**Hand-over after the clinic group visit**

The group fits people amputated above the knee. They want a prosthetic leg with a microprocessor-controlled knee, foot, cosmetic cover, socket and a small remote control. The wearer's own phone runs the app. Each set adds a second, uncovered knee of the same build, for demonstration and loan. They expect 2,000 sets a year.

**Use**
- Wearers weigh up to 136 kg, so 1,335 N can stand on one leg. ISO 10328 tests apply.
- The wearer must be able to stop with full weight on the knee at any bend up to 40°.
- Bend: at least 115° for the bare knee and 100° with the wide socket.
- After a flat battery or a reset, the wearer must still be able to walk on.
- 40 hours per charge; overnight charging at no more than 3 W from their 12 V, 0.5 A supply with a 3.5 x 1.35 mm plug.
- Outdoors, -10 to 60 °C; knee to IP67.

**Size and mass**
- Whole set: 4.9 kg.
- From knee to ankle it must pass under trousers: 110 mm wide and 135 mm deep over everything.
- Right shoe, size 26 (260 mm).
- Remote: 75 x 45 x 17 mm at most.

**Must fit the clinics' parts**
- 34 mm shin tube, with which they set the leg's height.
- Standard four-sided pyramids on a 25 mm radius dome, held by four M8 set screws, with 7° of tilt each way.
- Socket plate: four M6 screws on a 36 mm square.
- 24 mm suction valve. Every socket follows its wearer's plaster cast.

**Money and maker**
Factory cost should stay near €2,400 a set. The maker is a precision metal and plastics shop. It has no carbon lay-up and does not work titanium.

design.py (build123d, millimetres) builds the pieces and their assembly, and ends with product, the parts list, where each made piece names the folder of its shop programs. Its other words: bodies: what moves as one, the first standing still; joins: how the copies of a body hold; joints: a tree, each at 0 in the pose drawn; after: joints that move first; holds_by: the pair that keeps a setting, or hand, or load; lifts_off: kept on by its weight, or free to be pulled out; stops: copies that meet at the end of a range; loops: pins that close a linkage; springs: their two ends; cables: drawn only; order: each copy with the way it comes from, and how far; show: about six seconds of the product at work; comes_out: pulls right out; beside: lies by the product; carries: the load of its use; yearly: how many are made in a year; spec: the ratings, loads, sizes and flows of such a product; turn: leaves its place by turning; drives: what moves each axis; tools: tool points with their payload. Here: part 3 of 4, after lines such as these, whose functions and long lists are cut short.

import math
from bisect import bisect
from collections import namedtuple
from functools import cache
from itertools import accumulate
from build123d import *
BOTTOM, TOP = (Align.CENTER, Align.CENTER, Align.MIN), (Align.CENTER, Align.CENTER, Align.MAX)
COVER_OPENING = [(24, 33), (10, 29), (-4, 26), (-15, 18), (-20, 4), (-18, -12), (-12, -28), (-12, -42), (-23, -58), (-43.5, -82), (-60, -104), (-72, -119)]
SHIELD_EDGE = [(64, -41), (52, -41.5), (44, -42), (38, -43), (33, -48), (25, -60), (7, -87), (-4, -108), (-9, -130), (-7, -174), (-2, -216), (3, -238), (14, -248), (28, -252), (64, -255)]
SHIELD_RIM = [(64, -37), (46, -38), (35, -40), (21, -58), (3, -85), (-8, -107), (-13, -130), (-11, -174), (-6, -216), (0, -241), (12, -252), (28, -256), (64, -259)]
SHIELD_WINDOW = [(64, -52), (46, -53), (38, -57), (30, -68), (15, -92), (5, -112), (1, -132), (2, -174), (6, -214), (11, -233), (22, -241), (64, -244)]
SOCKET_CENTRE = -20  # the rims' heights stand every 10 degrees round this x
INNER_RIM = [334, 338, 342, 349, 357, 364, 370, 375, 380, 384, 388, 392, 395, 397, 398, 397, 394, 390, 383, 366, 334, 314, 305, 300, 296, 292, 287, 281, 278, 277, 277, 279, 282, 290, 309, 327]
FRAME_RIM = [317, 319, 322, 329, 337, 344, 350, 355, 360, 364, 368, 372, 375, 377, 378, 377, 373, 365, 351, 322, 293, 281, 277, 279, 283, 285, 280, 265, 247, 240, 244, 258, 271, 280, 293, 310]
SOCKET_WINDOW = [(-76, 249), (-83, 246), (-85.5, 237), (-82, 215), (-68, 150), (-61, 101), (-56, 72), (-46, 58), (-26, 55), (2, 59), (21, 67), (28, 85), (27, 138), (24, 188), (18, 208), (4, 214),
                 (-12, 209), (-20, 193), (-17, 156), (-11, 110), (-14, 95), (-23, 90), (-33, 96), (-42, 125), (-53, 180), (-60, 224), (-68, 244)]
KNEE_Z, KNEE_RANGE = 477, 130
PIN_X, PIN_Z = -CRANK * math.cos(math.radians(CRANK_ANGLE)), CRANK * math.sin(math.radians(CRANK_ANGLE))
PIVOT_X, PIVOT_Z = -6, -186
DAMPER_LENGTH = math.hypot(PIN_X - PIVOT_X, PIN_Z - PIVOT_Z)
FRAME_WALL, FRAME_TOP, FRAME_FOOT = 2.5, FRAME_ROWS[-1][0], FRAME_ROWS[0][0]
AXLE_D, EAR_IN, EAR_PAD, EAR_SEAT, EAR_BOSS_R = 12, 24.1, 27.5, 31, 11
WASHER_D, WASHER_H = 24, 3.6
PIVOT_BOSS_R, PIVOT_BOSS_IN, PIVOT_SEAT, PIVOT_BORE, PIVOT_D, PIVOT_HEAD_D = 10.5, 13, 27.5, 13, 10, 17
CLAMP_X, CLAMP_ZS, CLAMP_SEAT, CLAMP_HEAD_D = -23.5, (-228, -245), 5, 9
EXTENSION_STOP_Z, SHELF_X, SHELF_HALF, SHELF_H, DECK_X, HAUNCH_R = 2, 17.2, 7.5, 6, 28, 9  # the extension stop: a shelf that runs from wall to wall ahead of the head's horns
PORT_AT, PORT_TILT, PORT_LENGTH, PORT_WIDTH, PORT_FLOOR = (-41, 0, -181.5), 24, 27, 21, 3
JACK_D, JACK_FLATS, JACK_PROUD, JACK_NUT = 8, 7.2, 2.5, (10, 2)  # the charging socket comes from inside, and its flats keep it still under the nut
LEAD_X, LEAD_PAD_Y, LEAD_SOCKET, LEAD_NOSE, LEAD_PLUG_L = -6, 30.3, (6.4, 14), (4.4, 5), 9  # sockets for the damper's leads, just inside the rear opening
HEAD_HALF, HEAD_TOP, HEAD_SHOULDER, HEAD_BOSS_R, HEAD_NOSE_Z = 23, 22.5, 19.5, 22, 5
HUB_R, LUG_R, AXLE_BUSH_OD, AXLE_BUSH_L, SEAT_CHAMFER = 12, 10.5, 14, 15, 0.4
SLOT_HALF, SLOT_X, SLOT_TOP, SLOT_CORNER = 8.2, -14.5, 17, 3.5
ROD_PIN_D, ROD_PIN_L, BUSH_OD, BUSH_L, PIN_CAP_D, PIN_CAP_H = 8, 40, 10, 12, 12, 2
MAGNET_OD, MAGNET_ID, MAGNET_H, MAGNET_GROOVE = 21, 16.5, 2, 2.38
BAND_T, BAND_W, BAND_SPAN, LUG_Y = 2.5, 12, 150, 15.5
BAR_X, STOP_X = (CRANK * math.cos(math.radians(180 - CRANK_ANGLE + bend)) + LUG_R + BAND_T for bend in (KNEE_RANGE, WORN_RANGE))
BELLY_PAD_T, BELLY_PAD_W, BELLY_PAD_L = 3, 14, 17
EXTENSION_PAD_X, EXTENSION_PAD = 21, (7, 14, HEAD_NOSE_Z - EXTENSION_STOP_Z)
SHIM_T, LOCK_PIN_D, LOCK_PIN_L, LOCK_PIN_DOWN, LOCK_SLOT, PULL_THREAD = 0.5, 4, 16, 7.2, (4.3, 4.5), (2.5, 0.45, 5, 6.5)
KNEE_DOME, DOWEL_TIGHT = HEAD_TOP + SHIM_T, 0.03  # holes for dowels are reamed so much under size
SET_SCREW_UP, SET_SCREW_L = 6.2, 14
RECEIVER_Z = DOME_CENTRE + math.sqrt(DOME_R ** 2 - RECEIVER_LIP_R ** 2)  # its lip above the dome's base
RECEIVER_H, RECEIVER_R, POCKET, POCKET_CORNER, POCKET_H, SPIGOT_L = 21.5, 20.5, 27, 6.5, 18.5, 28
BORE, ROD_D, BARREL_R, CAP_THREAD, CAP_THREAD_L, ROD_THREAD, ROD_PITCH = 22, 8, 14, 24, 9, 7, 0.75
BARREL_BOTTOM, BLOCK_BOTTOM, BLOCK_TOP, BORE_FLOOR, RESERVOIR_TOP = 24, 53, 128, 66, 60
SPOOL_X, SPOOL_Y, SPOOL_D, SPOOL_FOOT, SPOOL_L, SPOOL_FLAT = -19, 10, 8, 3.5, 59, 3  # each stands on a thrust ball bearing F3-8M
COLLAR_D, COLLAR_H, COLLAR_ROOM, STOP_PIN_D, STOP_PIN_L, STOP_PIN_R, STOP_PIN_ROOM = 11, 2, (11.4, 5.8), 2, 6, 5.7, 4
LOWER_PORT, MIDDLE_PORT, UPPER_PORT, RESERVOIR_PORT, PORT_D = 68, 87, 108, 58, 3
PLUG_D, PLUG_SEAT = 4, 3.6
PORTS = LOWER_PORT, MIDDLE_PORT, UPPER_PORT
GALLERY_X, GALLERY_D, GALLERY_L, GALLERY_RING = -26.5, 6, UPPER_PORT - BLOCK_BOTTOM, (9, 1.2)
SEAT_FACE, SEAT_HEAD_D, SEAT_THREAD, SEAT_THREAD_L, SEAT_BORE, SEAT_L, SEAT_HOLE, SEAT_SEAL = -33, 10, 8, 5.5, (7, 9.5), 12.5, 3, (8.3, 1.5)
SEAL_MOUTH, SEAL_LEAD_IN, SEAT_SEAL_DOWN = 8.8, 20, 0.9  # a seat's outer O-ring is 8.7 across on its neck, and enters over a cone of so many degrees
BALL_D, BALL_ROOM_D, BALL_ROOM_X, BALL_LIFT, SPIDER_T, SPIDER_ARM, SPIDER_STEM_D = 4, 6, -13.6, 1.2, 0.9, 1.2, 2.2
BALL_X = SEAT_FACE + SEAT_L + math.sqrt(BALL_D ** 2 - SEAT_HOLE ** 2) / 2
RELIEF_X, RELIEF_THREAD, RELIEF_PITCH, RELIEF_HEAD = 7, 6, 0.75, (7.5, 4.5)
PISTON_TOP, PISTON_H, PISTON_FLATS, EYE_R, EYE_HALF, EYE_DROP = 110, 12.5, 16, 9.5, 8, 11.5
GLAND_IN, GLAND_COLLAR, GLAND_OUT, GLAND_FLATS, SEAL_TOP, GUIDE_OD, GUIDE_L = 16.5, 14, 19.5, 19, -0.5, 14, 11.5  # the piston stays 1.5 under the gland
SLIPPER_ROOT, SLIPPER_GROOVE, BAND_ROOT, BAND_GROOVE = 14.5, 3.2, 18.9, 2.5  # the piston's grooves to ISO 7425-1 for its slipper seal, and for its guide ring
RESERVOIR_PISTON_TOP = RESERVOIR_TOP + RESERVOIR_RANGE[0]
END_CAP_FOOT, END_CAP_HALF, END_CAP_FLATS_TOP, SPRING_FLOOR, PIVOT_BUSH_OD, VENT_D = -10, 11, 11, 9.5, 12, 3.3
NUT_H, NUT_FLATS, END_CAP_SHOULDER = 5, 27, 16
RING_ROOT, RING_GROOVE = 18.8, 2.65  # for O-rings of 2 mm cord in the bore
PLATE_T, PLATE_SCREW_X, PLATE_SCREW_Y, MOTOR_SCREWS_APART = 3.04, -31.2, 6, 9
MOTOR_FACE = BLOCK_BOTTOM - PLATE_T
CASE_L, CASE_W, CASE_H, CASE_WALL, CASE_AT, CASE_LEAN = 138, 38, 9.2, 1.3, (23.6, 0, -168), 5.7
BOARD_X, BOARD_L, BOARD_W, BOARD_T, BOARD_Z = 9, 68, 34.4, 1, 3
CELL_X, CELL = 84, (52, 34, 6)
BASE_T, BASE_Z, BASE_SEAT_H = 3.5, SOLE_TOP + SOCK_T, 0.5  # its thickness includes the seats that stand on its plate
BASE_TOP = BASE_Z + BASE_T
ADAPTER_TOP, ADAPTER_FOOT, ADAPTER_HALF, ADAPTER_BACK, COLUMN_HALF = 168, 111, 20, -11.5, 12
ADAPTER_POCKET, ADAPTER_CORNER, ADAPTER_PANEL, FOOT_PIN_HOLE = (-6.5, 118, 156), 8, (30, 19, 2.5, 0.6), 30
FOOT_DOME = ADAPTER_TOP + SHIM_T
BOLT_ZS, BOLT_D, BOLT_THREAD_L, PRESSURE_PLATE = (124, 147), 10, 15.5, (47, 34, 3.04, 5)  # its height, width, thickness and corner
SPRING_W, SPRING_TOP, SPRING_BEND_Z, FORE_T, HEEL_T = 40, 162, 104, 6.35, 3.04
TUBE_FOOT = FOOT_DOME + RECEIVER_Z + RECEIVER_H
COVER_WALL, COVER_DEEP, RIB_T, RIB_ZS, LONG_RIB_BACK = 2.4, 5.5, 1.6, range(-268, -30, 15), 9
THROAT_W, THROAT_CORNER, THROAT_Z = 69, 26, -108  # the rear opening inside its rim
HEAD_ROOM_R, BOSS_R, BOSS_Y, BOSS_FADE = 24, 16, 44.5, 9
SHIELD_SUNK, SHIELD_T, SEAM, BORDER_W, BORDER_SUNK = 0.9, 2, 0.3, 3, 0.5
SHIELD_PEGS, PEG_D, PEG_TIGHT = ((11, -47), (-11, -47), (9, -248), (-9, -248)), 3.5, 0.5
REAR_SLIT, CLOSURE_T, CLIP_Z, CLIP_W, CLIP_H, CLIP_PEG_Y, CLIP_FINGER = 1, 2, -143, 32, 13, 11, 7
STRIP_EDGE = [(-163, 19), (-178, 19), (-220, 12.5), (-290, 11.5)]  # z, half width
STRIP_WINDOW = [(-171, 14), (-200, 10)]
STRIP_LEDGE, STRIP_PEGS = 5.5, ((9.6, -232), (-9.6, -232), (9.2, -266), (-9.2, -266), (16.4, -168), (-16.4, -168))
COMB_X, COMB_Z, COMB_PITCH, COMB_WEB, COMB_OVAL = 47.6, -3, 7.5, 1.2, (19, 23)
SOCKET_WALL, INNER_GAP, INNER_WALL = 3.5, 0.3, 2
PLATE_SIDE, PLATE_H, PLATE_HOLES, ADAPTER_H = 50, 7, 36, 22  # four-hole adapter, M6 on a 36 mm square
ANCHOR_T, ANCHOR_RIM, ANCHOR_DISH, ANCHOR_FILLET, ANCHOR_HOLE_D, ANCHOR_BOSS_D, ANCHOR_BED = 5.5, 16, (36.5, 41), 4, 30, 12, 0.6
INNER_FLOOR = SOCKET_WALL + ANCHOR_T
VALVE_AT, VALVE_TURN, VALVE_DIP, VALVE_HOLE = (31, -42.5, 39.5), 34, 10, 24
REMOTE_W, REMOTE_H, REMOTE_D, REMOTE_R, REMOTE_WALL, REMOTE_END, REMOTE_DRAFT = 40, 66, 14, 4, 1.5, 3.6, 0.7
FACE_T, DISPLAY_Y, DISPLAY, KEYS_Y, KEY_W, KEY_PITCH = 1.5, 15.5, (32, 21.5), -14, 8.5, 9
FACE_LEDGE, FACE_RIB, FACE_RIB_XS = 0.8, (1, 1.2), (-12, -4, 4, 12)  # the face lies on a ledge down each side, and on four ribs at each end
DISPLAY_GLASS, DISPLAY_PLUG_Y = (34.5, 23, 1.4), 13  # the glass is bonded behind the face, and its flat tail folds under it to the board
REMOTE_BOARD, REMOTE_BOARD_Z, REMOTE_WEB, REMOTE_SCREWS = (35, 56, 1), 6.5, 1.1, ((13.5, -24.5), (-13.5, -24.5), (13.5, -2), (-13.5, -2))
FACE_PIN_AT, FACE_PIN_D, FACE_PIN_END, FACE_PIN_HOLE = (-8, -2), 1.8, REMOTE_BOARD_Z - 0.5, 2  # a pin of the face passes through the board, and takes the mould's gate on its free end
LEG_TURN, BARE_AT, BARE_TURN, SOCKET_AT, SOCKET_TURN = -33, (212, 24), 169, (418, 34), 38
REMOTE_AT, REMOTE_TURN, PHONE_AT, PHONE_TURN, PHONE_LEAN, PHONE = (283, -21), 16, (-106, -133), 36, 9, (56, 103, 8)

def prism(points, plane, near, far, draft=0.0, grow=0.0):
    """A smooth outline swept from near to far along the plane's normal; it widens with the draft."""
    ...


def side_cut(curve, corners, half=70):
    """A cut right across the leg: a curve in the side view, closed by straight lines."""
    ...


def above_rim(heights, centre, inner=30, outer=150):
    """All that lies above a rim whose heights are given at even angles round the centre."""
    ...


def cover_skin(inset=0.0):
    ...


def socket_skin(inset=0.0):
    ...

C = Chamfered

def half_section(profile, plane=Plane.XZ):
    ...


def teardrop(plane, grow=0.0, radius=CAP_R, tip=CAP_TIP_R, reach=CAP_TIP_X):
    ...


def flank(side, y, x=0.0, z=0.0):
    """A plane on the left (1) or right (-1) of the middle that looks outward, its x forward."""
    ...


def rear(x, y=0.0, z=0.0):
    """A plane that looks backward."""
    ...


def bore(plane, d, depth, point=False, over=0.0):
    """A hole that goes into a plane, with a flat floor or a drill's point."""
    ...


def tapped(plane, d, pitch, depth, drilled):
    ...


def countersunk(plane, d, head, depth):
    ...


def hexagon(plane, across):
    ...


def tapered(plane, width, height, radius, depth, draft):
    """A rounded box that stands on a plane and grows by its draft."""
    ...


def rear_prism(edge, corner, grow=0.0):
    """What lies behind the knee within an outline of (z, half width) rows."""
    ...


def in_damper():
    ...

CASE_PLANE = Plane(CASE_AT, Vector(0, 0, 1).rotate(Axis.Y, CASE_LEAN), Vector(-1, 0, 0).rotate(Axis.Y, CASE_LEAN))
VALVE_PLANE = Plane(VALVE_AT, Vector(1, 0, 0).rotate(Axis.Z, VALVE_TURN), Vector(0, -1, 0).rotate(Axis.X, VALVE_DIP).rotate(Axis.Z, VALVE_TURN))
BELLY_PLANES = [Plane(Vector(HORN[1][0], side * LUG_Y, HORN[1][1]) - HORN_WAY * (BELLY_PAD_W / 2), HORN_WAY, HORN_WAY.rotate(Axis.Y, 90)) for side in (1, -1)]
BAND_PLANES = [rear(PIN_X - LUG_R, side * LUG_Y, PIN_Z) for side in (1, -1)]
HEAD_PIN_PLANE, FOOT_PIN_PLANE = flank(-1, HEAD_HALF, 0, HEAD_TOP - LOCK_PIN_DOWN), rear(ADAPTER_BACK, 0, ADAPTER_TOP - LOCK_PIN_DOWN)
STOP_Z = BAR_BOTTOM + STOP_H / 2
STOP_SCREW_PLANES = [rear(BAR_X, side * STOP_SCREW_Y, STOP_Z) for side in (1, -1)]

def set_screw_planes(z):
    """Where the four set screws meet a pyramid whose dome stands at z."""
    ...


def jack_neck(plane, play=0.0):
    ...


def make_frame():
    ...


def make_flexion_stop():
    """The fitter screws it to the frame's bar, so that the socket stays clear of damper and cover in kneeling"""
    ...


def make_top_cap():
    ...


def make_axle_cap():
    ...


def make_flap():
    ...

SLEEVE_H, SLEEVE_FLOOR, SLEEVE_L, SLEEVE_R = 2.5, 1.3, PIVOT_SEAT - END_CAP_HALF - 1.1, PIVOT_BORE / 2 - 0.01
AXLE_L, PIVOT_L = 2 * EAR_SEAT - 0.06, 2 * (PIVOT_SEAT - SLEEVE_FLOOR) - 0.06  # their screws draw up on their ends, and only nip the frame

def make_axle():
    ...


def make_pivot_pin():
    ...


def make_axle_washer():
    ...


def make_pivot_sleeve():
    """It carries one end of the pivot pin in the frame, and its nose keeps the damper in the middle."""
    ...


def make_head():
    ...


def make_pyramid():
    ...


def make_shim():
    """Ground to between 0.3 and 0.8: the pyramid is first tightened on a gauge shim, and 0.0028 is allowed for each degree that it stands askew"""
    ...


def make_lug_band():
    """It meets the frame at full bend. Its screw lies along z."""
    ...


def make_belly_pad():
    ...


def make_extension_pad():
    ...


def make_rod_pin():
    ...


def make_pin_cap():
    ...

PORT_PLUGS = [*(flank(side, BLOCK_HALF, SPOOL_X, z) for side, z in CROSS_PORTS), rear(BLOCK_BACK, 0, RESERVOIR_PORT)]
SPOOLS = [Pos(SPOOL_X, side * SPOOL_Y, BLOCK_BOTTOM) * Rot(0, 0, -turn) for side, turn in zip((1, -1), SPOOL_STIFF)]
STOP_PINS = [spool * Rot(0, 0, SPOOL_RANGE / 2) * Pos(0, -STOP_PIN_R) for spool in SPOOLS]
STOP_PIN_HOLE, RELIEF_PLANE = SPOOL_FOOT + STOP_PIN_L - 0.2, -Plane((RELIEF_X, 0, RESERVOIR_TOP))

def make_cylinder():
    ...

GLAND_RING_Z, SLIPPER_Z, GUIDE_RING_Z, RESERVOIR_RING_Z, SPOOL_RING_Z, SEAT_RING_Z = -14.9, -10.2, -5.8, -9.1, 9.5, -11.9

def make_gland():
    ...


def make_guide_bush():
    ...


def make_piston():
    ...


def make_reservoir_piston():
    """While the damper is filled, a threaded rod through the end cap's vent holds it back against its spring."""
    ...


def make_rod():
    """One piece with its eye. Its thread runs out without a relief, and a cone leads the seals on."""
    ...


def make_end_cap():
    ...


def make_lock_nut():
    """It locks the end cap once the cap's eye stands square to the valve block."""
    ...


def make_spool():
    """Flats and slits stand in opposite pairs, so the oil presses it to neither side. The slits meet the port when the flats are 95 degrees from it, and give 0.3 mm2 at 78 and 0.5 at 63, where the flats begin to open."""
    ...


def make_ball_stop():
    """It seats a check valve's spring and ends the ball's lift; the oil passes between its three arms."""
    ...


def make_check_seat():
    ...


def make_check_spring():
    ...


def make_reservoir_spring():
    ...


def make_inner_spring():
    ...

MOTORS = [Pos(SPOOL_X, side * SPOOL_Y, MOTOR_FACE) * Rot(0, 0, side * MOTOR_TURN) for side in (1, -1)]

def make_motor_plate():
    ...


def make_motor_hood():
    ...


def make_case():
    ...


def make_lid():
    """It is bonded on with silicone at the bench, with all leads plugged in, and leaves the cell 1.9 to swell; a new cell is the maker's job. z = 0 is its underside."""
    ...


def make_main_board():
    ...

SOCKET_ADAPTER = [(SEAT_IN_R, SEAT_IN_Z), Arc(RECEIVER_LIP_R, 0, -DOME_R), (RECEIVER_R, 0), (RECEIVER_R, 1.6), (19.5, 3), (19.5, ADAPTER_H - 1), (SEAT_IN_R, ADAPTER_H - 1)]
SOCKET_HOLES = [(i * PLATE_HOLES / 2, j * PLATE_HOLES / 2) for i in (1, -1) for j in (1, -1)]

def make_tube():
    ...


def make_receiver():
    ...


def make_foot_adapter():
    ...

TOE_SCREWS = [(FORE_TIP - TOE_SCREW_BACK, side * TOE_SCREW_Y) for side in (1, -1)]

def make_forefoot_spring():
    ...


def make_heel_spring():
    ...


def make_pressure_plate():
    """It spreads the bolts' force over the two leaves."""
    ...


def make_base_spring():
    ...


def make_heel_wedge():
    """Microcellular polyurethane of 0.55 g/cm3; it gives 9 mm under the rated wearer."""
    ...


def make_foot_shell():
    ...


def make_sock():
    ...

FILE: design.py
# ---------------------------------------------------------------- cover
def shield_field(curve=SHIELD_EDGE, inward=0.0):
    return side_cut([(x + inward, z) if 3 < k < len(curve) - 4 else (x, z - inward * (1 if k < 4 else -1)) for k, (x, z) in enumerate(curve)], [(80, curve[-1][1]), (80, curve[0][1])])


def clip_field(grow=0.0, finger=0.0):
    """finger lengthens it to the left, where the clip is lifted."""
    half = (CLIP_W + finger) / 2
    return rear_prism([(CLIP_Z + CLIP_H / 2, half), (CLIP_Z - CLIP_H / 2, half)], 1.5, grow).moved(Pos(0, finger / 2, 0))


def pegs(places, side, d):
    """Rods along x through the front (1) or the back (-1) of the cover."""
    return [bore(Plane((side * 80, y, z), z_dir=(side, 0, 0)), d, 60) for y, z in places]


CLIP_PEGS = (CLIP_PEG_Y, CLIP_Z), (-CLIP_PEG_Y, CLIP_Z)

def cover_outside(full=0.0):
    with BuildPart() as outside:
        add(cover_skin(-full))
        for side in (1, -1):  # bosses over the axle caps, fading toward the front
            with BuildPart(mode=Mode.PRIVATE) as boss:
                loft([teardrop(flank(side, y), grow, BOSS_R, 11, 22).face() for y, grow in ((37, 3), (BOSS_Y + 3, -3))], ruled=True)
                split(bisect_by=Plane((-4, side * BOSS_Y, 0), z_dir=Vector(0, -side, 0).rotate(Axis.Z, -side * BOSS_FADE)))
            add(boss.part)
            with Locations(flank(side, BOSS_Y - 1.3)):
                Cone(2.2, 4.4, 2.5, align=BOTTOM, mode=Mode.SUBTRACT)
        add(shield_field().cut(cover_skin(SHIELD_SUNK + SHIELD_T - full)), mode=Mode.SUBTRACT)
        add(shield_field(inward=-BORDER_W).cut(cover_skin(BORDER_SUNK - full)), mode=Mode.SUBTRACT)
        add(Compound([clip_field(finger=CLIP_FINGER), rear_prism(STRIP_EDGE, 5)]).cut(cover_skin(CLOSURE_T)), mode=Mode.SUBTRACT)
        add([shield_field(SHIELD_WINDOW), side_cut(COVER_OPENING, [(-90, COVER_OPENING[-1][1]), (-90, 40), (COVER_OPENING[0][0], 40)])], mode=Mode.SUBTRACT)
        add(rear_prism([(-172, 13.5), *((z, h - STRIP_LEDGE) for z, h in STRIP_EDGE[2:])], 4), mode=Mode.SUBTRACT)
        with Locations((-40, 0, -100)):
            Box(40, REAR_SLIT, 80, align=(Align.MAX, Align.CENTER, Align.MAX), mode=Mode.SUBTRACT)
        with BuildSketch(Plane.XY.offset(10)):  # room for the knee head
            with Locations((-30, 0)):
                SlotCenterToCenter(60, 2 * HEAD_ROOM_R)
        extrude(amount=30, mode=Mode.SUBTRACT)
        add([*pegs(SHIELD_PEGS, 1, PEG_D), *pegs(CLIP_PEGS, -1, PEG_D), *pegs(STRIP_PEGS, -1, PEG_D - 1)], mode=Mode.SUBTRACT)
    return outside.part


def cover_rim(full=0.0):
    """The edge of the rear opening turns inward, as far as the frame."""
    curve = Edge.make_spline([Vector(point) for point in COVER_OPENING])
    edge = [curve @ (k / 20) + (curve % (k / 20)).rotate(Axis.Z, 90) * COVER_WALL for k in range(21)]
    with BuildPart() as rim:
        with BuildSketch(Plane.XZ):
            Polygon(*edge, (-90, edge[-1].Y), (-90, 40), (edge[0].X, 40), align=None)
        extrude(amount=60, both=True)
        with BuildSketch(Plane.YZ):
            with Locations((0, THROAT_Z + 100)):
                RectangleRounded(THROAT_W - 2 * full, 200 - 2 * full, THROAT_CORNER)
        extrude(amount=100, both=True, mode=Mode.SUBTRACT)
    return rim.part


def cover_room(full=0.0):
    with BuildPart() as ribs:
        with Locations(*((0, 0, z) for z in RIB_ZS)):
            Box(200, 120, RIB_T)
        with BuildSketch(Plane.XZ):  # a rib down each side, behind the shield's rim
            line = [(x - LONG_RIB_BACK, z) for x, z in SHIELD_RIM[3:10]]
            Polygon(*line, *((x + RIB_T, z) for x, z in line[::-1]), align=None)
        extrude(amount=60, both=True)
        add([shield_field(SHIELD_RIM), clip_field(4, CLIP_FINGER), rear_prism(STRIP_EDGE, 5, 3)])
        for side in (1, -1):  # collars that hold it on the axle caps
            with BuildPart(mode=Mode.PRIVATE) as collar:
                extrude(teardrop(flank(side, 20), 2.5), amount=30)
                extrude(teardrop(flank(side, 20), 0.05), amount=30, mode=Mode.SUBTRACT)
            add(collar.part)
        add(cover_skin(COVER_DEEP + full), mode=Mode.SUBTRACT)
    with BuildPart() as room:
        add(cover_skin(COVER_WALL))
        add(cover_rim(full), mode=Mode.SUBTRACT)
        add(ribs.part, mode=Mode.SUBTRACT)
        with BuildSketch(Plane.YZ.offset(COMB_X)) as comb:  # honeycomb behind the kneecap
            with Locations((0, COMB_Z)):
                Ellipse(*(half - COMB_WEB for half in COMB_OVAL))
                with HexLocations(COMB_PITCH / 2, 7, 7):
                    RegularPolygon((COMB_PITCH - COMB_WEB) / 2, 6, major_radius=False, mode=Mode.SUBTRACT)
            with BuildSketch(mode=Mode.PRIVATE) as border:
                Ellipse(*COMB_OVAL)
                Ellipse(*(half - COMB_WEB - 0.1 for half in COMB_OVAL), mode=Mode.SUBTRACT)
            with Locations((0, COMB_Z)):
                add(border.sketch)
        extrude(amount=10, mode=Mode.SUBTRACT)
    return room.part


def make_cover():
    with BuildPart() as cover:
        add(cover_outside())
        add(cover_room(), mode=Mode.SUBTRACT)
    return cover.part


def panel(field, outer, inner, places, side, d, reach=COVER_DEEP):
    """A panel cut from the cover's skin between two depths, with the pegs that hold it."""
    with BuildPart() as part:
        add(field)
        add(cover_skin(outer), mode=Mode.INTERSECT)
        add(cover_skin(inner), mode=Mode.SUBTRACT)
        add([rod.intersect(cover_skin((outer + inner) / 2)).solid().cut(cover_skin(reach)).solid() for rod in pegs(places, side, d)])
    return part.part


def make_shield():
    return panel(shield_field(inward=SEAM), SHIELD_SUNK, SHIELD_SUNK + SHIELD_T, SHIELD_PEGS, 1, PEG_D + PEG_TIGHT)


def make_clip():
    return panel(clip_field(-SEAM), 0, CLOSURE_T, CLIP_PEGS, -1, PEG_D + PEG_TIGHT)


def strip_field():
    return rear_prism(STRIP_EDGE, 5, -SEAM).cut(rear_prism(STRIP_WINDOW, 4))


def make_strip():
    return panel(strip_field(), 0, CLOSURE_T, STRIP_PEGS, -1, PEG_D - 1 + PEG_TIGHT, 2 * CLOSURE_T)


# ---------------------------------------------------------------- socket
def socket_window():
    return prism(SOCKET_WINDOW, Plane.XZ, 10, 145)


SOCKET_SCREW_PLANES = [Plane(Rot(0, 0, SOCKET_TURN) * Pos(x, y, SOCKET_WALL)) for x, y in SOCKET_HOLES]


def make_socket_frame():
    with BuildPart() as frame:
        add(socket_skin())
        add(above_rim(FRAME_RIM, SOCKET_CENTRE), mode=Mode.SUBTRACT)
        add(socket_window(), mode=Mode.SUBTRACT)
        add(socket_skin(SOCKET_WALL), mode=Mode.SUBTRACT)
        add([bore(VALVE_PLANE, VALVE_HOLE, 12, over=5), *(bore(plane, ANCHOR_BOSS_D + 1, 6, over=1) for plane in SOCKET_SCREW_PLANES)], mode=Mode.SUBTRACT)
    return frame.part


def anchor_dish(inset=0.0):
    """The hollow of the anchor, moved inward. Over the anchor's rim it flares at 45 degrees, to meet the socket's wall."""
    (low, high), rise, reach = ANCHOR_DISH, ANCHOR_RIM - INNER_FLOOR, 100
    lean = math.atan2(high - low, rise)
    foot, kink = low - inset * math.tan(math.pi / 4 - lean / 2), Vector(high, ANCHOR_RIM) + Vector(-inset, 0).rotate(Axis.Z, -(math.degrees(lean) + 45) / 2) / math.cos(math.pi / 8 - lean / 2)
    with BuildPart() as dish:
        revolve(half_section([(0, INNER_FLOOR + inset), (foot, INNER_FLOOR + inset), (kink.X, kink.Y), (kink.X + reach, kink.Y + reach), (kink.X + reach, 500), (0, 500)]), Axis.Z)
        fillet(dish.edges().sort_by(Axis.Z)[0], ANCHOR_FILLET - inset)
    return dish.part


def inner_socket_skin(inset=0.0):
    return socket_skin(SOCKET_WALL + INNER_GAP + inset).intersect(anchor_dish(INNER_GAP + inset)).solid()


def make_inner_socket():
    """Drawn from soft polyethylene sheet over the wearer's cast."""
    with BuildPart() as socket:
        add(inner_socket_skin())
        add(above_rim(INNER_RIM, SOCKET_CENTRE), mode=Mode.SUBTRACT)
        add(inner_socket_skin(INNER_WALL), mode=Mode.SUBTRACT)
        add(bore(VALVE_PLANE, VALVE_HOLE, 14, over=5), mode=Mode.SUBTRACT)
    return socket.part


def anchor_casting():
    with BuildPart() as anchor:
        with Locations((0, 0, -ANCHOR_BED)):
            add(socket_skin(SOCKET_WALL + ANCHOR_BED))
        Box(120, 120, ANCHOR_RIM, align=BOTTOM, mode=Mode.INTERSECT)
        add(anchor_dish(), mode=Mode.SUBTRACT)
        Cylinder(ANCHOR_HOLE_D / 2, 2 * ANCHOR_RIM, mode=Mode.SUBTRACT)
        add([bore(plane, ANCHOR_BOSS_D, SOCKET_WALL, over=1) for plane in SOCKET_SCREW_PLANES])
    return anchor.part


def make_anchor():
    """A cup, bedded in epoxy, that hands the knee's moment to the socket's wall. Its four bosses stand on the adapter, so the screws clamp only metal"""
    with BuildPart() as anchor:
        add(anchor_casting())
        add([countersunk(plane.offset(ANCHOR_T), 6.6, 13.5, INNER_FLOOR) for plane in SOCKET_SCREW_PLANES], mode=Mode.SUBTRACT)
    return anchor.part


def socket_adapter_casting():
    with BuildPart() as adapter:
        revolve(half_section(SOCKET_ADAPTER), Axis.Z)
        with BuildSketch(Plane.XY.offset(ADAPTER_H)):
            RectangleRounded(PLATE_SIDE, PLATE_SIDE, 5)
        extrude(amount=-PLATE_H)
        with BuildSketch():
            RectangleRounded(POCKET - 1, POCKET - 1, POCKET_CORNER + 1)
        extrude(amount=ADAPTER_H, mode=Mode.SUBTRACT)
    return adapter.part


def make_socket_adapter():
    with BuildPart() as adapter:
        add(socket_adapter_casting())
        for x, y in SOCKET_HOLES:
            add(bore(Plane((x, y, ADAPTER_H)), 6, PLATE_H), mode=Mode.SUBTRACT)
        for plane in set_screw_planes(-RECEIVER_Z):
            add(bore(plane.offset(20), 8, 17), mode=Mode.SUBTRACT)
    return adapter.part


# ---------------------------------------------------------------- remote control
FACE_Z, FACE_SIZE = REMOTE_D - FACE_T, (REMOTE_W - 2 * REMOTE_WALL, REMOTE_H - 2 * REMOTE_END)
REMOTE_BOARD_TOP = REMOTE_BOARD_Z + REMOTE_BOARD[2]
KEYS = [(x * KEY_PITCH, KEYS_Y + y * KEY_PITCH) for x, y in ((0, 0), (1, 0), (-1, 0), (0, 1), (0, -1))]
SWITCH_H, KEY_GAP = 2, 0.2


def key_cross(plane, grow):
    with BuildSketch(plane) as cross:
        with Locations((0, KEYS_Y)):
            for angle in (0, 90):
                Rectangle(2 * KEY_PITCH + KEY_W + 2 * grow, KEY_W + 2 * grow, rotation=angle)
        fillet(cross.vertices(), 1.2)
    return cross.sketch


def make_remote_case():
    rim = Plane.XY.offset(REMOTE_D)
    with BuildPart() as case:
        add(tapered(rim, REMOTE_W, REMOTE_H, REMOTE_R, -REMOTE_D, -REMOTE_DRAFT))
        fillet(case.edges().group_by(Axis.Z)[0], 1.5)
        add(tapered(rim, *FACE_SIZE, 1.5, -FACE_T, -REMOTE_DRAFT), mode=Mode.SUBTRACT)
        add(tapered(Plane.XY.offset(FACE_Z), FACE_SIZE[0] - 2 * FACE_LEDGE, FACE_SIZE[1] - 0.1, 1.5, REMOTE_WALL - FACE_Z, -REMOTE_DRAFT), mode=Mode.SUBTRACT)
        add([tapered(Plane((x, end * FACE_SIZE[1] / 2, FACE_Z)), FACE_RIB[0], 2 * FACE_RIB[1], 0.3, REMOTE_WALL - FACE_Z, REMOTE_DRAFT) for x in FACE_RIB_XS for end in (1, -1)])
        with Locations(*((x, y, REMOTE_WALL) for x, y in REMOTE_SCREWS)):
            Cone(3.5, 3.4, REMOTE_BOARD_Z - REMOTE_WALL, align=BOTTOM)
        with Locations(*((x, y, 0) for x, y in REMOTE_SCREWS)):
            Cone(2.4, 2.3, REMOTE_BOARD_Z - REMOTE_WEB, align=BOTTOM, mode=Mode.SUBTRACT)
            Cylinder(1.25, REMOTE_BOARD_Z, align=BOTTOM, mode=Mode.SUBTRACT)
    return case.part


def make_remote_face():
    with BuildPart() as face:
        add(tapered(Plane.XY.offset(FACE_Z), FACE_SIZE[0] - 0.3, FACE_SIZE[1] - 0.3, 1.4, FACE_T, -1))
        add(tapered(Plane((0, DISPLAY_Y, FACE_Z)), *DISPLAY, 1, FACE_T, 10), mode=Mode.SUBTRACT)
        extrude(key_cross(Plane.XY.offset(FACE_Z), 0.25), amount=FACE_T, mode=Mode.SUBTRACT)
        with Locations(*((x, y, FACE_Z) for x, y in REMOTE_SCREWS)):
            Cone(2.15, 2.25, FACE_Z - REMOTE_BOARD_TOP, align=TOP)
            Cone(0.9, 0.85, FACE_Z - REMOTE_BOARD_TOP, align=TOP, mode=Mode.SUBTRACT)
        with Locations((*FACE_PIN_AT, FACE_Z)):
            Cone(FACE_PIN_D / 2 - 0.1, FACE_PIN_D / 2, FACE_Z - FACE_PIN_END, align=TOP)
    return face.part


def make_keypad():
    with BuildPart() as keys:
        extrude(key_cross(Plane.XY.offset(FACE_Z), 1.3), amount=-0.8)
        extrude(key_cross(Plane.XY.offset(FACE_Z), 0), amount=FACE_T + 0.5)
        with BuildSketch(Plane.XY.offset(REMOTE_D + 0.5)):  # the groove round the middle key
            with Locations(KEYS[0]):
                RectangleRounded(KEY_W - 0.8, KEY_W - 0.8, 2)
                RectangleRounded(KEY_W - 2.8, KEY_W - 2.8, 1, mode=Mode.SUBTRACT)
        extrude(amount=-0.6, mode=Mode.SUBTRACT)
        with BuildSketch(Plane((*KEYS[0], REMOTE_D + 0.5))):  # raised arrows for the fingertip
            with PolarLocations(KEY_PITCH, 4):
                RegularPolygon(2.6, 3)
        extrude(amount=0.3)
        with Locations(*((x, y, FACE_Z - 0.8) for x, y in KEYS)):
            Cone(1.2, 1.5, FACE_Z - 0.8 - REMOTE_BOARD_TOP - SWITCH_H - KEY_GAP, align=TOP)
        with Locations((0, KEYS_Y, FACE_Z - 0.8)):  # feet on the board
            with GridLocations(KEY_PITCH, KEY_PITCH, 2, 2):
                Cone(0.9, 1.1, FACE_Z - 0.8 - REMOTE_BOARD_TOP, align=TOP)
    return keys.part


def make_remote_board():
    with BuildPart() as board:
        with BuildSketch():
            RectangleRounded(*REMOTE_BOARD[:2], 1.5)
            with Locations(*REMOTE_SCREWS):
                Circle(1.25, mode=Mode.SUBTRACT)
            with Locations(FACE_PIN_AT):
                Circle(FACE_PIN_HOLE / 2, mode=Mode.SUBTRACT)
        extrude(amount=REMOTE_BOARD[2])
    return board.part


# ---------------------------------------------------------------- bought parts
MOTOR_W, MOTOR_H, MOTOR_GEARS, MOTOR_CAN, MOTOR_BACK, MOTOR_SHAFT, MOTOR_SHAFT_L = 12, 10, 9, 15, 32, 3, 10  # N20
JACK_FLANGE, JACK_FLANGE_H, JACK_BACK, JACK_TAGS, JACK_MOUTH, JACK_DEEP = 10.5, 1.5, 8.5, 4, 3.9, 9
THRUST_BORE, THRUST_D, THRUST_RING_H = 3, 8, 1
HALL, GAUGE, BUZZER, RESERVE = (6, 8, 3.2), (7, 8, 0.6), (10, 2.7), (14, 20, 2.2)
VALVE_RING_R, VALVE_BODY_R, VALVE_BUTTON_R, VALVE_H, VALVE_THREAD, VALVE_FLANGE = 21, 14, 5.5, 15, 20, (16, 2.5)
VALVE_SEAT, VALVE_SEAL, VALVE_GROOVE = -SOCKET_WALL - INNER_GAP - INNER_WALL, (26, 1.5), (2, 1.1)
NOZZLE = Pos(0, 1.5, 1) * Rot(-35, 0, 0)


def make_turned(profile, key=0, key_depth=0):
    """A bought round part, with a hexagon socket in its top if a key drives it."""
    with BuildPart() as part:
        revolve(half_section(profile), Axis.Z)
        if key:
            extrude(hexagon(Plane.XY.offset(max(p[1] for p in profile)), key), amount=-key_depth, mode=Mode.SUBTRACT)
    return part.part


def make_ring(inner, outer, height):
    return make_turned([(inner / 2, 0), (outer / 2, 0), (outer / 2, height), (inner / 2, height)])


def make_guide_ring():
    with BuildPart() as ring:
        add(make_ring(BAND_ROOT, BORE - 0.04, BAND_GROOVE - 0.1))
        Box(BORE, 1.5, BAND_GROOVE, align=(Align.MIN, Align.CENTER, Align.MIN), mode=Mode.SUBTRACT)
    return ring.part


def make_cap_screw(d, length, head, key):
    return make_turned([(0, -length), C(d / 2, -length, d / 8), (d / 2, 0), (head / 2, 0), C(head / 2, d, d / 10), (0, d)], key, 0.55 * d)


def make_countersunk_screw(d, length, head, key):
    return make_turned([(0, -length), C(d / 2, -length, d / 10), (d / 2, (d - head) / 2), (head / 2, 0), (0, 0)], key, 0.44 * d)


def make_set_screw(d, length):
    return make_turned([(0, -length), C(d / 2, -length, 0.5), C(d / 2, 0, 0.3), (0, 0)], d / 2, 0.39 * length)


def make_hexagon_bolt(d, length, across, height):
    with BuildPart() as bolt:
        extrude(hexagon(Plane.XY, across), amount=height)
        revolve(half_section([(0, 0), (across * 0.58, 0), (across * 0.58, height - 0.8), (across / 2, height), (0, height)]), Axis.Z, mode=Mode.INTERSECT)
        add(make_turned([(0, -length), C(d / 2, -length, 0.6), (d / 2, 0), (0, 0)]))
    return bolt.part


def make_tapping_screw():
    with BuildPart() as screw:
        revolve(half_section([(0, -6.5), (0.2, -6.5), (1.1, -4.7), (1.1, 0), (2.1, 0), (2.1, 1.1), (1.4, 1.8), (0, 1.8)]), Axis.Z)
        with Locations((0, 0, 1.8)):
            Box(2.2, 0.5, 1, align=TOP, mode=Mode.SUBTRACT)
            Box(0.5, 2.2, 1, align=TOP, mode=Mode.SUBTRACT)
    return screw.part


def make_o_ring(inner, cord):
    with BuildPart() as ring:
        Torus((inner + cord) / 2, cord / 2)
    return ring.part


def make_ball():
    with BuildPart() as ball:
        Sphere(BALL_D / 2)
    return ball.part


def make_plug():
    return make_turned([(0, -PLUG_SEAT), C(PLUG_D / 2, -PLUG_SEAT, 0.3), (PLUG_D / 2, 0), (PLUG_D / 2 - 0.5, 0), (PLUG_D / 2 - 0.5, -0.5), (0, -0.5)])


def make_dowel(d, length):
    return make_turned([(0, 0), C(d / 2, 0, d / 10), C(d / 2, length, d / 20), (0, length)])


def make_pull_dowel():
    with BuildPart() as dowel:
        add(make_dowel(LOCK_PIN_D, LOCK_PIN_L))
        add(tapped(Plane.XY.offset(LOCK_PIN_L), *PULL_THREAD), mode=Mode.SUBTRACT)
    return dowel.part


def make_relief_valve():
    (head, height), length = RELIEF_HEAD, BORE_FLOOR - RESERVOIR_TOP - 0.2
    return make_turned([(0, -length), C(RELIEF_THREAD / 2, -length, 0.5), (RELIEF_THREAD / 2, 0), (head / 2, 0), C(head / 2, height, 0.3), (0, height)], 3, 2)


def make_gauge():
    """It lies on the barrel, round z."""
    with BuildPart() as gauge:
        add(make_ring(2 * BARREL_R, 2 * (BARREL_R + GAUGE[2]), GAUGE[1]))
        Box(GAUGE[0], 20, GAUGE[1], align=(Align.CENTER, Align.MIN, Align.MIN), mode=Mode.INTERSECT)
    return gauge.part


def make_lead_socket():
    side, length = LEAD_SOCKET
    with BuildPart() as socket:
        with Locations((0, 0, -length)):
            add(make_block(side, side, length))
        add(bore(Plane.XY, *LEAD_NOSE), mode=Mode.SUBTRACT)
    return socket.part


def make_lead_plug():
    d, length = LEAD_NOSE
    return make_turned([(0, 0.2 - length), C(d / 2, 0.2 - length, 0.3), (d / 2, 0), (2.9, 0), (2.9, LEAD_PLUG_L - 3), (1.4, LEAD_PLUG_L), (0, LEAD_PLUG_L)])


def make_flanged_bush():
    return make_turned([(PIVOT_D / 2, -8), C(PIVOT_BUSH_OD / 2, -8, 0.5), (PIVOT_BUSH_OD / 2, 0), (9, 0), (9, 1), C(PIVOT_D / 2, 1, 0.3)])


def make_rod_seal():
    """A U-cup with its heel on z = 0."""
    return make_turned([(4.2, 0), (6.8, 0), (6.9, 1.6), (7, 3.3), (6.6, 4), (6.1, 4), (5.5, 2.2), (4.9, 4), (4.4, 4), (4, 3.3), (4.1, 1.6)])


def make_wiper():
    return make_turned([(4.6, 0), (6.1, 0), (6.1, 3), (5, 3), (4.3, 4.2), (4, 4.2), (4, 3.6), (4.6, 2)])


def make_motor():
    end = -MOTOR_GEARS - MOTOR_CAN
    with BuildPart() as motor:
        Box(MOTOR_W, MOTOR_H, 1.5, align=TOP)
        with Locations((0, 0, 1 - MOTOR_GEARS), (0, 0, end - 2)):  # rear plate of the gears, encoder board
            Box(MOTOR_W, MOTOR_H, 1, align=TOP)
        with Locations(*((k * (MOTOR_W / 2 - 1.1), k * (1.1 - MOTOR_H / 2), -0.5) for k in (1, -1))):
            Cylinder(1, MOTOR_GEARS - 1, align=TOP)
        with Locations((-1.8, -1.8, 0.8 - MOTOR_GEARS)):
            Cylinder(2.9, 3.2, align=BOTTOM)
        Cylinder(2, 0.8, align=BOTTOM)
        Cylinder(MOTOR_SHAFT / 2 + 0.03, 4, mode=Mode.SUBTRACT)
        with GridLocations(MOTOR_SCREWS_APART, 0, 2, 1):
            Cylinder(0.8, 4, mode=Mode.SUBTRACT)
        with BuildSketch(Plane.XY.offset(-MOTOR_GEARS)):
            Circle(MOTOR_W / 2)
            Rectangle(MOTOR_W + 1, MOTOR_H, mode=Mode.INTERSECT)
        extrude(amount=-MOTOR_CAN)
        with Locations((0, 0, end)):
            Cylinder(2.5, 2.5, align=TOP)
            Cylinder(0.5, 6, align=TOP)
        with Locations((0, 0, -MOTOR_BACK)):
            Cylinder(3.8, 3, align=BOTTOM)
    return motor.part


def make_motor_shaft():
    with BuildPart() as shaft:
        revolve(half_section([(0, -4.5), (3.6, -4.5), (3.6, -1.7), (MOTOR_SHAFT / 2, -1.7), (MOTOR_SHAFT / 2, MOTOR_SHAFT_L), (0, MOTOR_SHAFT_L)]), Axis.Z)
        with Locations((0, 1, 1)):
            Box(MOTOR_SHAFT, MOTOR_SHAFT, MOTOR_SHAFT_L, align=(Align.CENTER, Align.MIN, Align.MIN), mode=Mode.SUBTRACT)
    return shaft.part


def make_jack():
    """z = 0 is the outside of the wall that it stands in."""
    floor, seat = JACK_PROUD - JACK_DEEP, -PORT_FLOOR
    with BuildPart() as jack:
        extrude(jack_neck(Plane.XY.offset(seat)), amount=JACK_PROUD - seat)
        revolve(half_section([(0, -JACK_BACK), (JACK_D / 2, -JACK_BACK), (JACK_D / 2, seat - JACK_FLANGE_H), (JACK_FLANGE / 2, seat - JACK_FLANGE_H), (JACK_FLANGE / 2, seat), (0, seat)]), Axis.Z)
        revolve(half_section([(0, JACK_PROUD - 1), (0.65, JACK_PROUD - 1), (0.65, floor), (JACK_MOUTH / 2, floor), (JACK_MOUTH / 2, JACK_PROUD), (0, JACK_PROUD)]), Axis.Z, mode=Mode.SUBTRACT)
        with Locations(*((x, 0, -JACK_BACK) for x in (-2.6, 0, 2.6))):
            Box(0.3, 1.6, JACK_TAGS, align=TOP)
    return jack.part


def make_jack_nut():
    with BuildPart() as nut:
        extrude(hexagon(Plane.XY, JACK_NUT[0]), amount=JACK_NUT[1])
        Hole(JACK_D / 2)
    return nut.part


def make_block(length, width, height, corner=0.5):
    with BuildPart() as block:
        with BuildSketch():
            RectangleRounded(length, width, corner)
        extrude(amount=height)
    return block.part


def make_cell():
    with BuildPart() as cell:
        Box(*CELL, align=(Align.MIN, Align.CENTER, Align.MIN))
        fillet(cell.edges().filter_by(Axis.X), 1.8)
    return cell.part


def make_valve_ring():
    """The dished washer under the valve's shoulder."""
    return make_turned([(VALVE_HOLE / 2, 0), (VALVE_RING_R - 3, 0), (VALVE_RING_R, 2.5), (VALVE_RING_R, 4), (VALVE_RING_R - 1.5, 4.5), (VALVE_BODY_R + 2.5, 2.5), (VALVE_HOLE / 2, 2.5)])


def make_valve_housing():
    """It comes from inside. The valve screws into it, and draws its flange onto the inner socket."""
    (radius, thickness), (width, depth), seat, neck = VALVE_FLANGE, VALVE_GROOVE, VALVE_SEAT, VALVE_HOLE / 2 - 0.1
    near, far = ((sum(VALVE_SEAL) + k * width) / 2 for k in (-1, 1))
    return make_turned([(VALVE_THREAD / 2, seat - thickness), C(radius, seat - thickness, 1), (radius, seat), (far, seat), (far, seat - depth), (near, seat - depth), (near, seat), (neck, seat),
                        C(neck, 1.5, 0.5), (VALVE_THREAD / 2, 1.5)])


def make_valve_body():
    with BuildPart() as body:
        with Locations(NOZZLE):
            Cone(VALVE_BODY_R - 3.5, VALVE_BUTTON_R + 3, VALVE_H, align=BOTTOM)
            Cylinder(VALVE_BODY_R - 3.5, 6, align=TOP)
        split(bisect_by=Plane.XY.offset(2.5))
        add(make_turned([(4, -6), C(VALVE_THREAD / 2, -6, 0.8), (VALVE_THREAD / 2, 2.5), (VALVE_BODY_R + 2, 2.5), (VALVE_BODY_R, 4), (0, 4), (0, 2), (4, 2)]))
        add(bore(Plane(NOZZLE).offset(VALVE_H), 2 * VALVE_BUTTON_R, 3), mode=Mode.SUBTRACT)
    return body.part


def make_valve_button():
    return make_turned([(0, VALVE_H - 3), (VALVE_BUTTON_R, VALVE_H - 3), C(VALVE_BUTTON_R, VALVE_H + 1, 0.8), (0, VALVE_H + 1)])


def make_phone():
    """It leans back on the stand of its case; the lower edge of its back lies on the x axis."""
    width, height, thick = PHONE
    with BuildPart() as phone:
        with BuildSketch(Plane.XZ.rotated((-PHONE_LEAN, 0, 0))):
            RectangleRounded(width, height, 8, align=(Align.CENTER, Align.MIN))
        extrude(amount=thick)
        with BuildSketch(Plane.XZ.rotated((-PHONE_LEAN, 0, 0)).offset(thick)):
            with Locations((0, 6)):
                SlotOverall(14, 4.5)
            with Locations((0, height - 5)):
                SlotOverall(12, 1.5)
            with Locations((0, height / 2 + 1)):
                Rectangle(width - 6, height - 22)
        extrude(amount=-0.4, mode=Mode.SUBTRACT)
        with BuildSketch(Plane.YZ):
            Polygon((5, 45), (30, 0), (32.5, 0), (5, 49), align=None)
        extrude(amount=12, both=True)
    return phone.part


# ---------------------------------------------------------------- places
SIDES = 1, -1
LEG = Rot(0, 0, LEG_TURN)
KNEES = [LEG * Pos(0, 0, KNEE_Z), Pos(*BARE_AT, -FRAME_FOOT) * Rot(0, 0, BARE_TURN)]
DAMPERS = [knee * in_damper() for knee in KNEES]
CASES = [knee * CASE_PLANE.location for knee in KNEES]
SOCKET = Pos(*SOCKET_AT, ADAPTER_H)
UNDER_SOCKET = Pos(*SOCKET_AT, 0) * Rot(0, 0, SOCKET_TURN)
VALVE = SOCKET * VALVE_PLANE.location
REMOTE = Pos(*REMOTE_AT, 0) * Rot(0, 0, REMOTE_TURN) * Rot(90 - REMOTE_DRAFT, 0, 0) * Pos(0, REMOTE_H / 2, -REMOTE_D)
SEATS = [rear(SEAT_FACE, 0, z) for z in PORTS]
CHECKS = LOWER_PORT, UPPER_PORT
BORE_RINGS = [z + RING_GROOVE / 2 for z in (BLOCK_TOP + GLAND_RING_Z, RESERVOIR_PISTON_TOP + RESERVOIR_RING_Z)]
HALL_X, GAUGE_Z, BUZZER_AT, RESERVE_AT = 15, 40, (BOARD_X + 51, 8, CASE_H - BUZZER[1]), (BOARD_X + 39, -6, CASE_H - RESERVE[2])
CELL_PLUG_Y, RESERVE_PLUG_Y, BUZZER_PLUG_Y, HALL_PLUG_Y = -12.8, -6.2, 0, 10  # along the board's upper edge
STACK_BACK = ADAPTER_BACK - FORE_T - HEEL_T
BOLTS = [LEG * rear(STACK_BACK - PRESSURE_PLATE[2], 0, z).location for z in BOLT_ZS]
ANKLE_SCREWS = [LEG * plane.offset(SET_SCREW_L).location for plane in set_screw_planes(FOOT_DOME)]
SOCKET_SET_SCREWS = [UNDER_SOCKET * plane.offset(SET_SCREW_L).location for plane in set_screw_planes(-RECEIVER_Z)]


def spread(bases, *places):
    """Each place in each of the bases."""
    return [base * (place.location if isinstance(place, Plane) else place) for base in bases for place in places]


def both_sides(y, x=0.0, z=0.0):
    return [flank(side, y, x, z) for side in SIDES]


if __name__ == "__main__":
    frame, top_cap, axle, axle_washer, axle_cap, flap = make_frame(), make_top_cap(), make_axle(), make_axle_washer(), make_axle_cap(), make_flap()
    pivot_pin, pivot_sleeve, flexion_stop, shim, pressure_plate = make_pivot_pin(), make_pivot_sleeve(), make_flexion_stop(), make_shim(), make_pressure_plate()
    head, pyramid, lug_band, belly_pad, extension_pad, rod_pin, pin_cap = make_head(), make_pyramid(), make_lug_band(), make_belly_pad(), make_extension_pad(), make_rod_pin(), make_pin_cap()
    cylinder, end_cap, lock_nut, gland, guide_bush, piston, rod = make_cylinder(), make_end_cap(), make_lock_nut(), make_gland(), make_guide_bush(), make_piston(), make_rod()
    reservoir_piston, reservoir_spring, spool, check_seat, check_spring, ball_stop = make_reservoir_piston(), make_reservoir_spring(), make_spool(), make_check_seat(), make_check_spring(), make_ball_stop()
    inner_spring, motor_plate, motor_hood, case, lid, main_board = make_inner_spring(), make_motor_plate(), make_motor_hood(), make_case(), make_lid(), make_main_board()
    tube, receiver, foot_adapter, forefoot_spring, heel_spring = make_tube(), make_receiver(), make_foot_adapter(), make_forefoot_spring(), make_heel_spring()
    base_spring, heel_wedge, sock, foot_shell = make_base_spring(), make_heel_wedge(), make_sock(), make_foot_shell()
    cover, shield, clip, strip = make_cover(), make_shield(), make_clip(), make_strip()
    socket_frame, inner_socket, anchor, socket_adapter = make_socket_frame(), make_inner_socket(), make_anchor(), make_socket_adapter()
    remote_case, remote_face, keypad, remote_board = make_remote_case(), make_remote_face(), make_keypad(), make_remote_board()
    axle_bush, thrust_washer, lug_bush, pivot_bush = make_ring(AXLE_D, AXLE_BUSH_OD, AXLE_BUSH_L), make_ring(AXLE_D + 0.1, 2 * EAR_BOSS_R, 1), make_ring(ROD_PIN_D, BUSH_OD, BUSH_L), make_flanged_bush()

    lock_pin, stop_pin, relief_valve, jack_nut, stop_screw = make_pull_dowel(), make_dowel(STOP_PIN_D, STOP_PIN_L), make_relief_valve(), make_jack_nut(), make_countersunk_screw(3, 12, 6.72, 2)
    lead_socket, lead_plug, reserve, toe_screw = make_lead_socket(), make_lead_plug(), make_block(*RESERVE), make_countersunk_screw(4, 10, 8.96, 2.5)
    rod_seal, wiper, bore_ring, spool_ring, seat_ring, ball = make_rod_seal(), make_wiper(), make_o_ring(18.5, 2), make_o_ring(5.3, 1.5), make_o_ring(4.2, 1), make_ball()
    seat_seal, gallery_ring, piston_ring = make_o_ring(6.5, 1), make_o_ring(6, 1.5), make_o_ring(14, 2.5)
    piston_seal, guide_ring = make_ring(BAND_ROOT, BORE, SLIPPER_GROOVE - 0.2), make_guide_ring()
    thrust_bearing, thrust_ring = make_ring(THRUST_BORE + 0.2, THRUST_D, SPOOL_FOOT - THRUST_RING_H), make_ring(THRUST_BORE + 0.02, THRUST_D - 0.2, THRUST_RING_H)
    port_plug, motor, motor_shaft, jack, cell = make_plug(), make_motor(), make_motor_shaft(), make_jack(), make_cell()
    magnet, hall, gauge, buzzer = make_ring(MAGNET_ID, MAGNET_OD, MAGNET_H), make_block(*HALL), make_gauge(), make_turned([(0, 0), C(BUZZER[0] / 2, 0, 0.3), (BUZZER[0] / 2, BUZZER[1]), (0, BUZZER[1])])
    axle_screw, band_screw, pad_screw = make_countersunk_screw(5, 12, 11.2, 3), make_countersunk_screw(3, 6, 6.72, 2), make_countersunk_screw(3, 8, 6.72, 2)
    motor_screw, anchor_screw, plate_screw, clamp_screw = make_countersunk_screw(1.6, 4, 3, 0.9), make_countersunk_screw(6, 16, 13.44, 4), make_cap_screw(3, 8, 5.5, 2.5), make_cap_screw(5, 16, 8.5, 4)
    pin_screw, pyramid_screw = make_set_screw(4, 5), make_set_screw(8, SET_SCREW_L)
    spring_bolt, remote_screw = make_hexagon_bolt(BOLT_D, 25, 16, 6.4), make_tapping_screw()
    valve_housing, valve_ring, valve_body, valve_button, phone = make_valve_housing(), make_valve_ring(), make_valve_body(), make_valve_button(), make_phone()
    display, valve_seal = make_block(*DISPLAY_GLASS), make_o_ring(*VALVE_SEAL)

    assembly = Compound(children=[
        LEG * foot_shell,  # Foot shell-1
        LEG * sock,  # Sock-1
        LEG * Pos(0, 0, BASE_Z) * base_spring,  # Base spring-1
        LEG * Pos(0, 0, BASE_TOP) * heel_wedge,  # Heel wedge-1
        LEG * forefoot_spring,  # Forefoot spring-1
        *[LEG * (-Plane((x, y, BASE_Z + 0.1))).location * toe_screw for x, y in TOE_SCREWS],  # Toe screw
        LEG * heel_spring,  # Heel spring-1
        LEG * foot_adapter,  # Foot adapter-1
        LEG * rear(STACK_BACK, 0, sum(BOLT_ZS) / 2).location * pressure_plate,  # Pressure plate-1
        *[place * spring_bolt for place in BOLTS],  # Spring bolt
        LEG * Pos(0, 0, FOOT_DOME + RECEIVER_Z) * receiver,  # Receiver-1
        *[place * pyramid_screw for place in ANKLE_SCREWS],  # Ankle screw
        LEG * Pos(0, 0, TUBE_FOOT) * tube,  # Tube-1
        *[place * frame for place in KNEES],  # Frame
        *[place * top_cap for place in KNEES],  # Top cap
        KNEES[0] * rear(BAR_X, 0, STOP_Z).location * Rot(0, 0, 90) * flexion_stop,  # Flexion stop-1
        *[KNEES[0] * plane.offset(BAR_X - STOP_X - 0.3).location * stop_screw for plane in STOP_SCREW_PLANES],  # Stop screw
        *[place * clamp_screw for place in spread(KNEES, *(flank(1, CLAMP_SEAT, CLAMP_X, z) for z in CLAMP_ZS))],  # Clamp screw
        *[place * axle for place in spread(KNEES, flank(1, -AXLE_L / 2))],  # Axle
        *[place * axle_washer for place in spread(KNEES, *both_sides(EAR_SEAT))],  # Axle washer
        *[place * axle_screw for place in spread(KNEES, *both_sides(EAR_SEAT + WASHER_H - 0.1))],  # Axle screw
        *[place * axle_cap for place in spread(KNEES, *both_sides(EAR_SEAT))],  # Axle cap
        *[place * thrust_washer for place in spread(KNEES, *both_sides(HEAD_HALF + 0.05))],  # Thrust washer
        *[place * axle_bush for place in spread(KNEES, *both_sides(HEAD_HALF - AXLE_BUSH_L - SEAT_CHAMFER))],  # Axle bush
        *[place * head for place in KNEES],  # Knee head
        *[place * shim for place in (*spread(KNEES, Pos(0, 0, HEAD_TOP)), LEG * Pos(0, 0, ADAPTER_TOP))],  # Pyramid shim
        *[place * pyramid for place in (*spread(KNEES, Pos(0, 0, KNEE_DOME)), LEG * Pos(0, 0, FOOT_DOME) * Rot(0, 0, 90))],  # Pyramid
        *[place * lock_pin for place in (*spread(KNEES, HEAD_PIN_PLANE.offset(-LOCK_PIN_L - 0.5)), LEG * FOOT_PIN_PLANE.offset(1 - FOOT_PIN_HOLE).location)],  # Lock pin
        *[place * magnet for place in spread(KNEES, flank(1, HEAD_HALF - MAGNET_H - 0.1))],  # Magnet
        *[place * hall for place in spread(KNEES, flank(1, EAR_PAD - HALL[2], HALL_X))],  # Angle sensor
        *[place * Rot(0, 0, 90) * lug_band for place in spread(KNEES, *BAND_PLANES)],  # Lug band
        *[place * Pos(0, 0, BAND_T - 0.2) * band_screw for place in spread(KNEES, *BAND_PLANES)],  # Band screw
        *[place * belly_pad for place in spread(KNEES, *BELLY_PLANES)],  # Belly pad
        *[place * Pos(0, 0, BELLY_PAD_T - 0.3) * pad_screw for place in spread(KNEES, *BELLY_PLANES)],  # Pad screw
        *[place * extension_pad for place in spread(KNEES, Pos(EXTENSION_PAD_X, 0, EXTENSION_STOP_Z))],  # Extension pad
        *[place * lug_bush for place in spread(KNEES, *both_sides(SLOT_HALF, PIN_X, PIN_Z))],  # Lug bush
        *[place * rod_pin for place in spread(KNEES, flank(1, -ROD_PIN_L / 2, PIN_X, PIN_Z))],  # Rod pin
        *[place * pin_cap for place in spread(KNEES, *both_sides(HEAD_HALF, PIN_X, PIN_Z))],  # Pin cap
        *[place * pivot_pin for place in spread(KNEES, flank(1, -PIVOT_L / 2, PIVOT_X, PIVOT_Z))],  # Pivot pin
        *[place * pivot_sleeve for place in spread(KNEES, *both_sides(PIVOT_SEAT, PIVOT_X, PIVOT_Z))],  # Pivot sleeve
        *[place * axle_screw for place in spread(KNEES, *both_sides(PIVOT_SEAT + SLEEVE_H - 0.1, PIVOT_X, PIVOT_Z))],  # Pivot screw
        *[place * pivot_bush for place in spread(DAMPERS, *both_sides(END_CAP_HALF))],  # Pivot bush
        *[place * cylinder for place in DAMPERS],  # Cylinder
        *[place * relief_valve for place in spread(DAMPERS, RELIEF_PLANE)],  # Relief valve
        *[place * end_cap for place in DAMPERS],  # End cap
        *[place * lock_nut for place in spread(DAMPERS, Pos(0, 0, BARREL_BOTTOM - NUT_H))],  # Lock nut
        *[place * gland for place in spread(DAMPERS, Pos(0, 0, BLOCK_TOP))],  # Gland
        *[place * guide_bush for place in spread(DAMPERS, Pos(0, 0, BLOCK_TOP - GLAND_IN))],  # Guide bush
        *[place * rod_seal for place in spread(DAMPERS, -Plane.XY.offset(BLOCK_TOP + SEAL_TOP))],  # Rod seal
        *[place * wiper for place in spread(DAMPERS, Pos(0, 0, BLOCK_TOP + GLAND_OUT - 3))],  # Wiper
        *[place * bore_ring for place in spread(DAMPERS, *(Pos(0, 0, z) for z in BORE_RINGS))],  # Bore ring
        *[place * piston for place in spread(DAMPERS, Pos(0, 0, PISTON_TOP))],  # Piston
        *[place * piston_ring for place in spread(DAMPERS, Pos(0, 0, PISTON_TOP + SLIPPER_Z + SLIPPER_GROOVE / 2))],  # Piston ring
        *[place * piston_seal for place in spread(DAMPERS, Pos(0, 0, PISTON_TOP + SLIPPER_Z + 0.1))],  # Piston seal
        *[place * guide_ring for place in spread(DAMPERS, Pos(0, 0, PISTON_TOP + GUIDE_RING_Z + 0.05))],  # Guide ring
        *[place * rod for place in spread(DAMPERS, Pos(0, 0, PISTON_TOP))],  # Rod
        *[place * pin_screw for place in spread(DAMPERS, rear(-ROD_PIN_D / 2 - 5, 0, DAMPER_LENGTH))],  # Pin screw
        *[place * reservoir_piston for place in spread(DAMPERS, Pos(0, 0, RESERVOIR_PISTON_TOP))],  # Reservoir piston
        *[place * reservoir_spring for place in spread(DAMPERS, Pos(0, 0, SPRING_FLOOR))],  # Reservoir spring
        *[place * inner_spring for place in spread(DAMPERS, Pos(0, 0, SPRING_FLOOR))],  # Inner spring
        *[place * spool for place in spread(DAMPERS, *SPOOLS)],  # Throttle spool
        *[place * Pos(0, 0, SPOOL_RING_Z + 1) * spool_ring for place in spread(DAMPERS, *SPOOLS)],  # Spool ring
        *[place * thrust_bearing for place in spread(DAMPERS, *SPOOLS)],  # Thrust bearing
        *[place * Pos(0, 0, SPOOL_FOOT - THRUST_RING_H) * thrust_ring for place in spread(DAMPERS, *SPOOLS)],  # Thrust ring
        *[place * Pos(0, 0, STOP_PIN_HOLE) * Rot(180, 0, 0) * stop_pin for place in spread(DAMPERS, *STOP_PINS)],  # Stop pin
        *[place * check_seat for place in spread(DAMPERS, *SEATS)],  # Check seat
        *[place * Pos(0, 0, SEAT_RING_Z + 0.75) * seat_ring for place in spread(DAMPERS, *SEATS)],  # Seat ring
        *[place * Pos(0, 0, -SEAT_SEAL_DOWN) * seat_seal for place in spread(DAMPERS, *SEATS)],  # Seat seal
        *[place * ball for place in spread(DAMPERS, *(Pos(BALL_X, 0, z) for z in CHECKS))],  # Check ball
        *[place * check_spring for place in spread(DAMPERS, *(rear(BALL_ROOM_X - SPIDER_T, 0, z) for z in CHECKS))],  # Check spring
        *[place * ball_stop for place in spread(DAMPERS, *(rear(BALL_ROOM_X, 0, z) for z in CHECKS))],  # Ball stop
        *[place * port_plug for place in spread(DAMPERS, *PORT_PLUGS)],  # Port plug
        *[place * gallery_ring for place in spread(DAMPERS, Pos(GALLERY_X, 0, BLOCK_BOTTOM + GALLERY_RING[1] / 2))],  # Gallery ring
        *[place * motor_plate for place in spread(DAMPERS, Pos(0, 0, MOTOR_FACE))],  # Motor plate
        *[place * motor for place in spread(DAMPERS, *MOTORS)],  # Valve motor
        *[place * Pos(0, 0, -PLATE_T) * motor_shaft for place in spread(DAMPERS, *SPOOLS)],  # Motor shaft
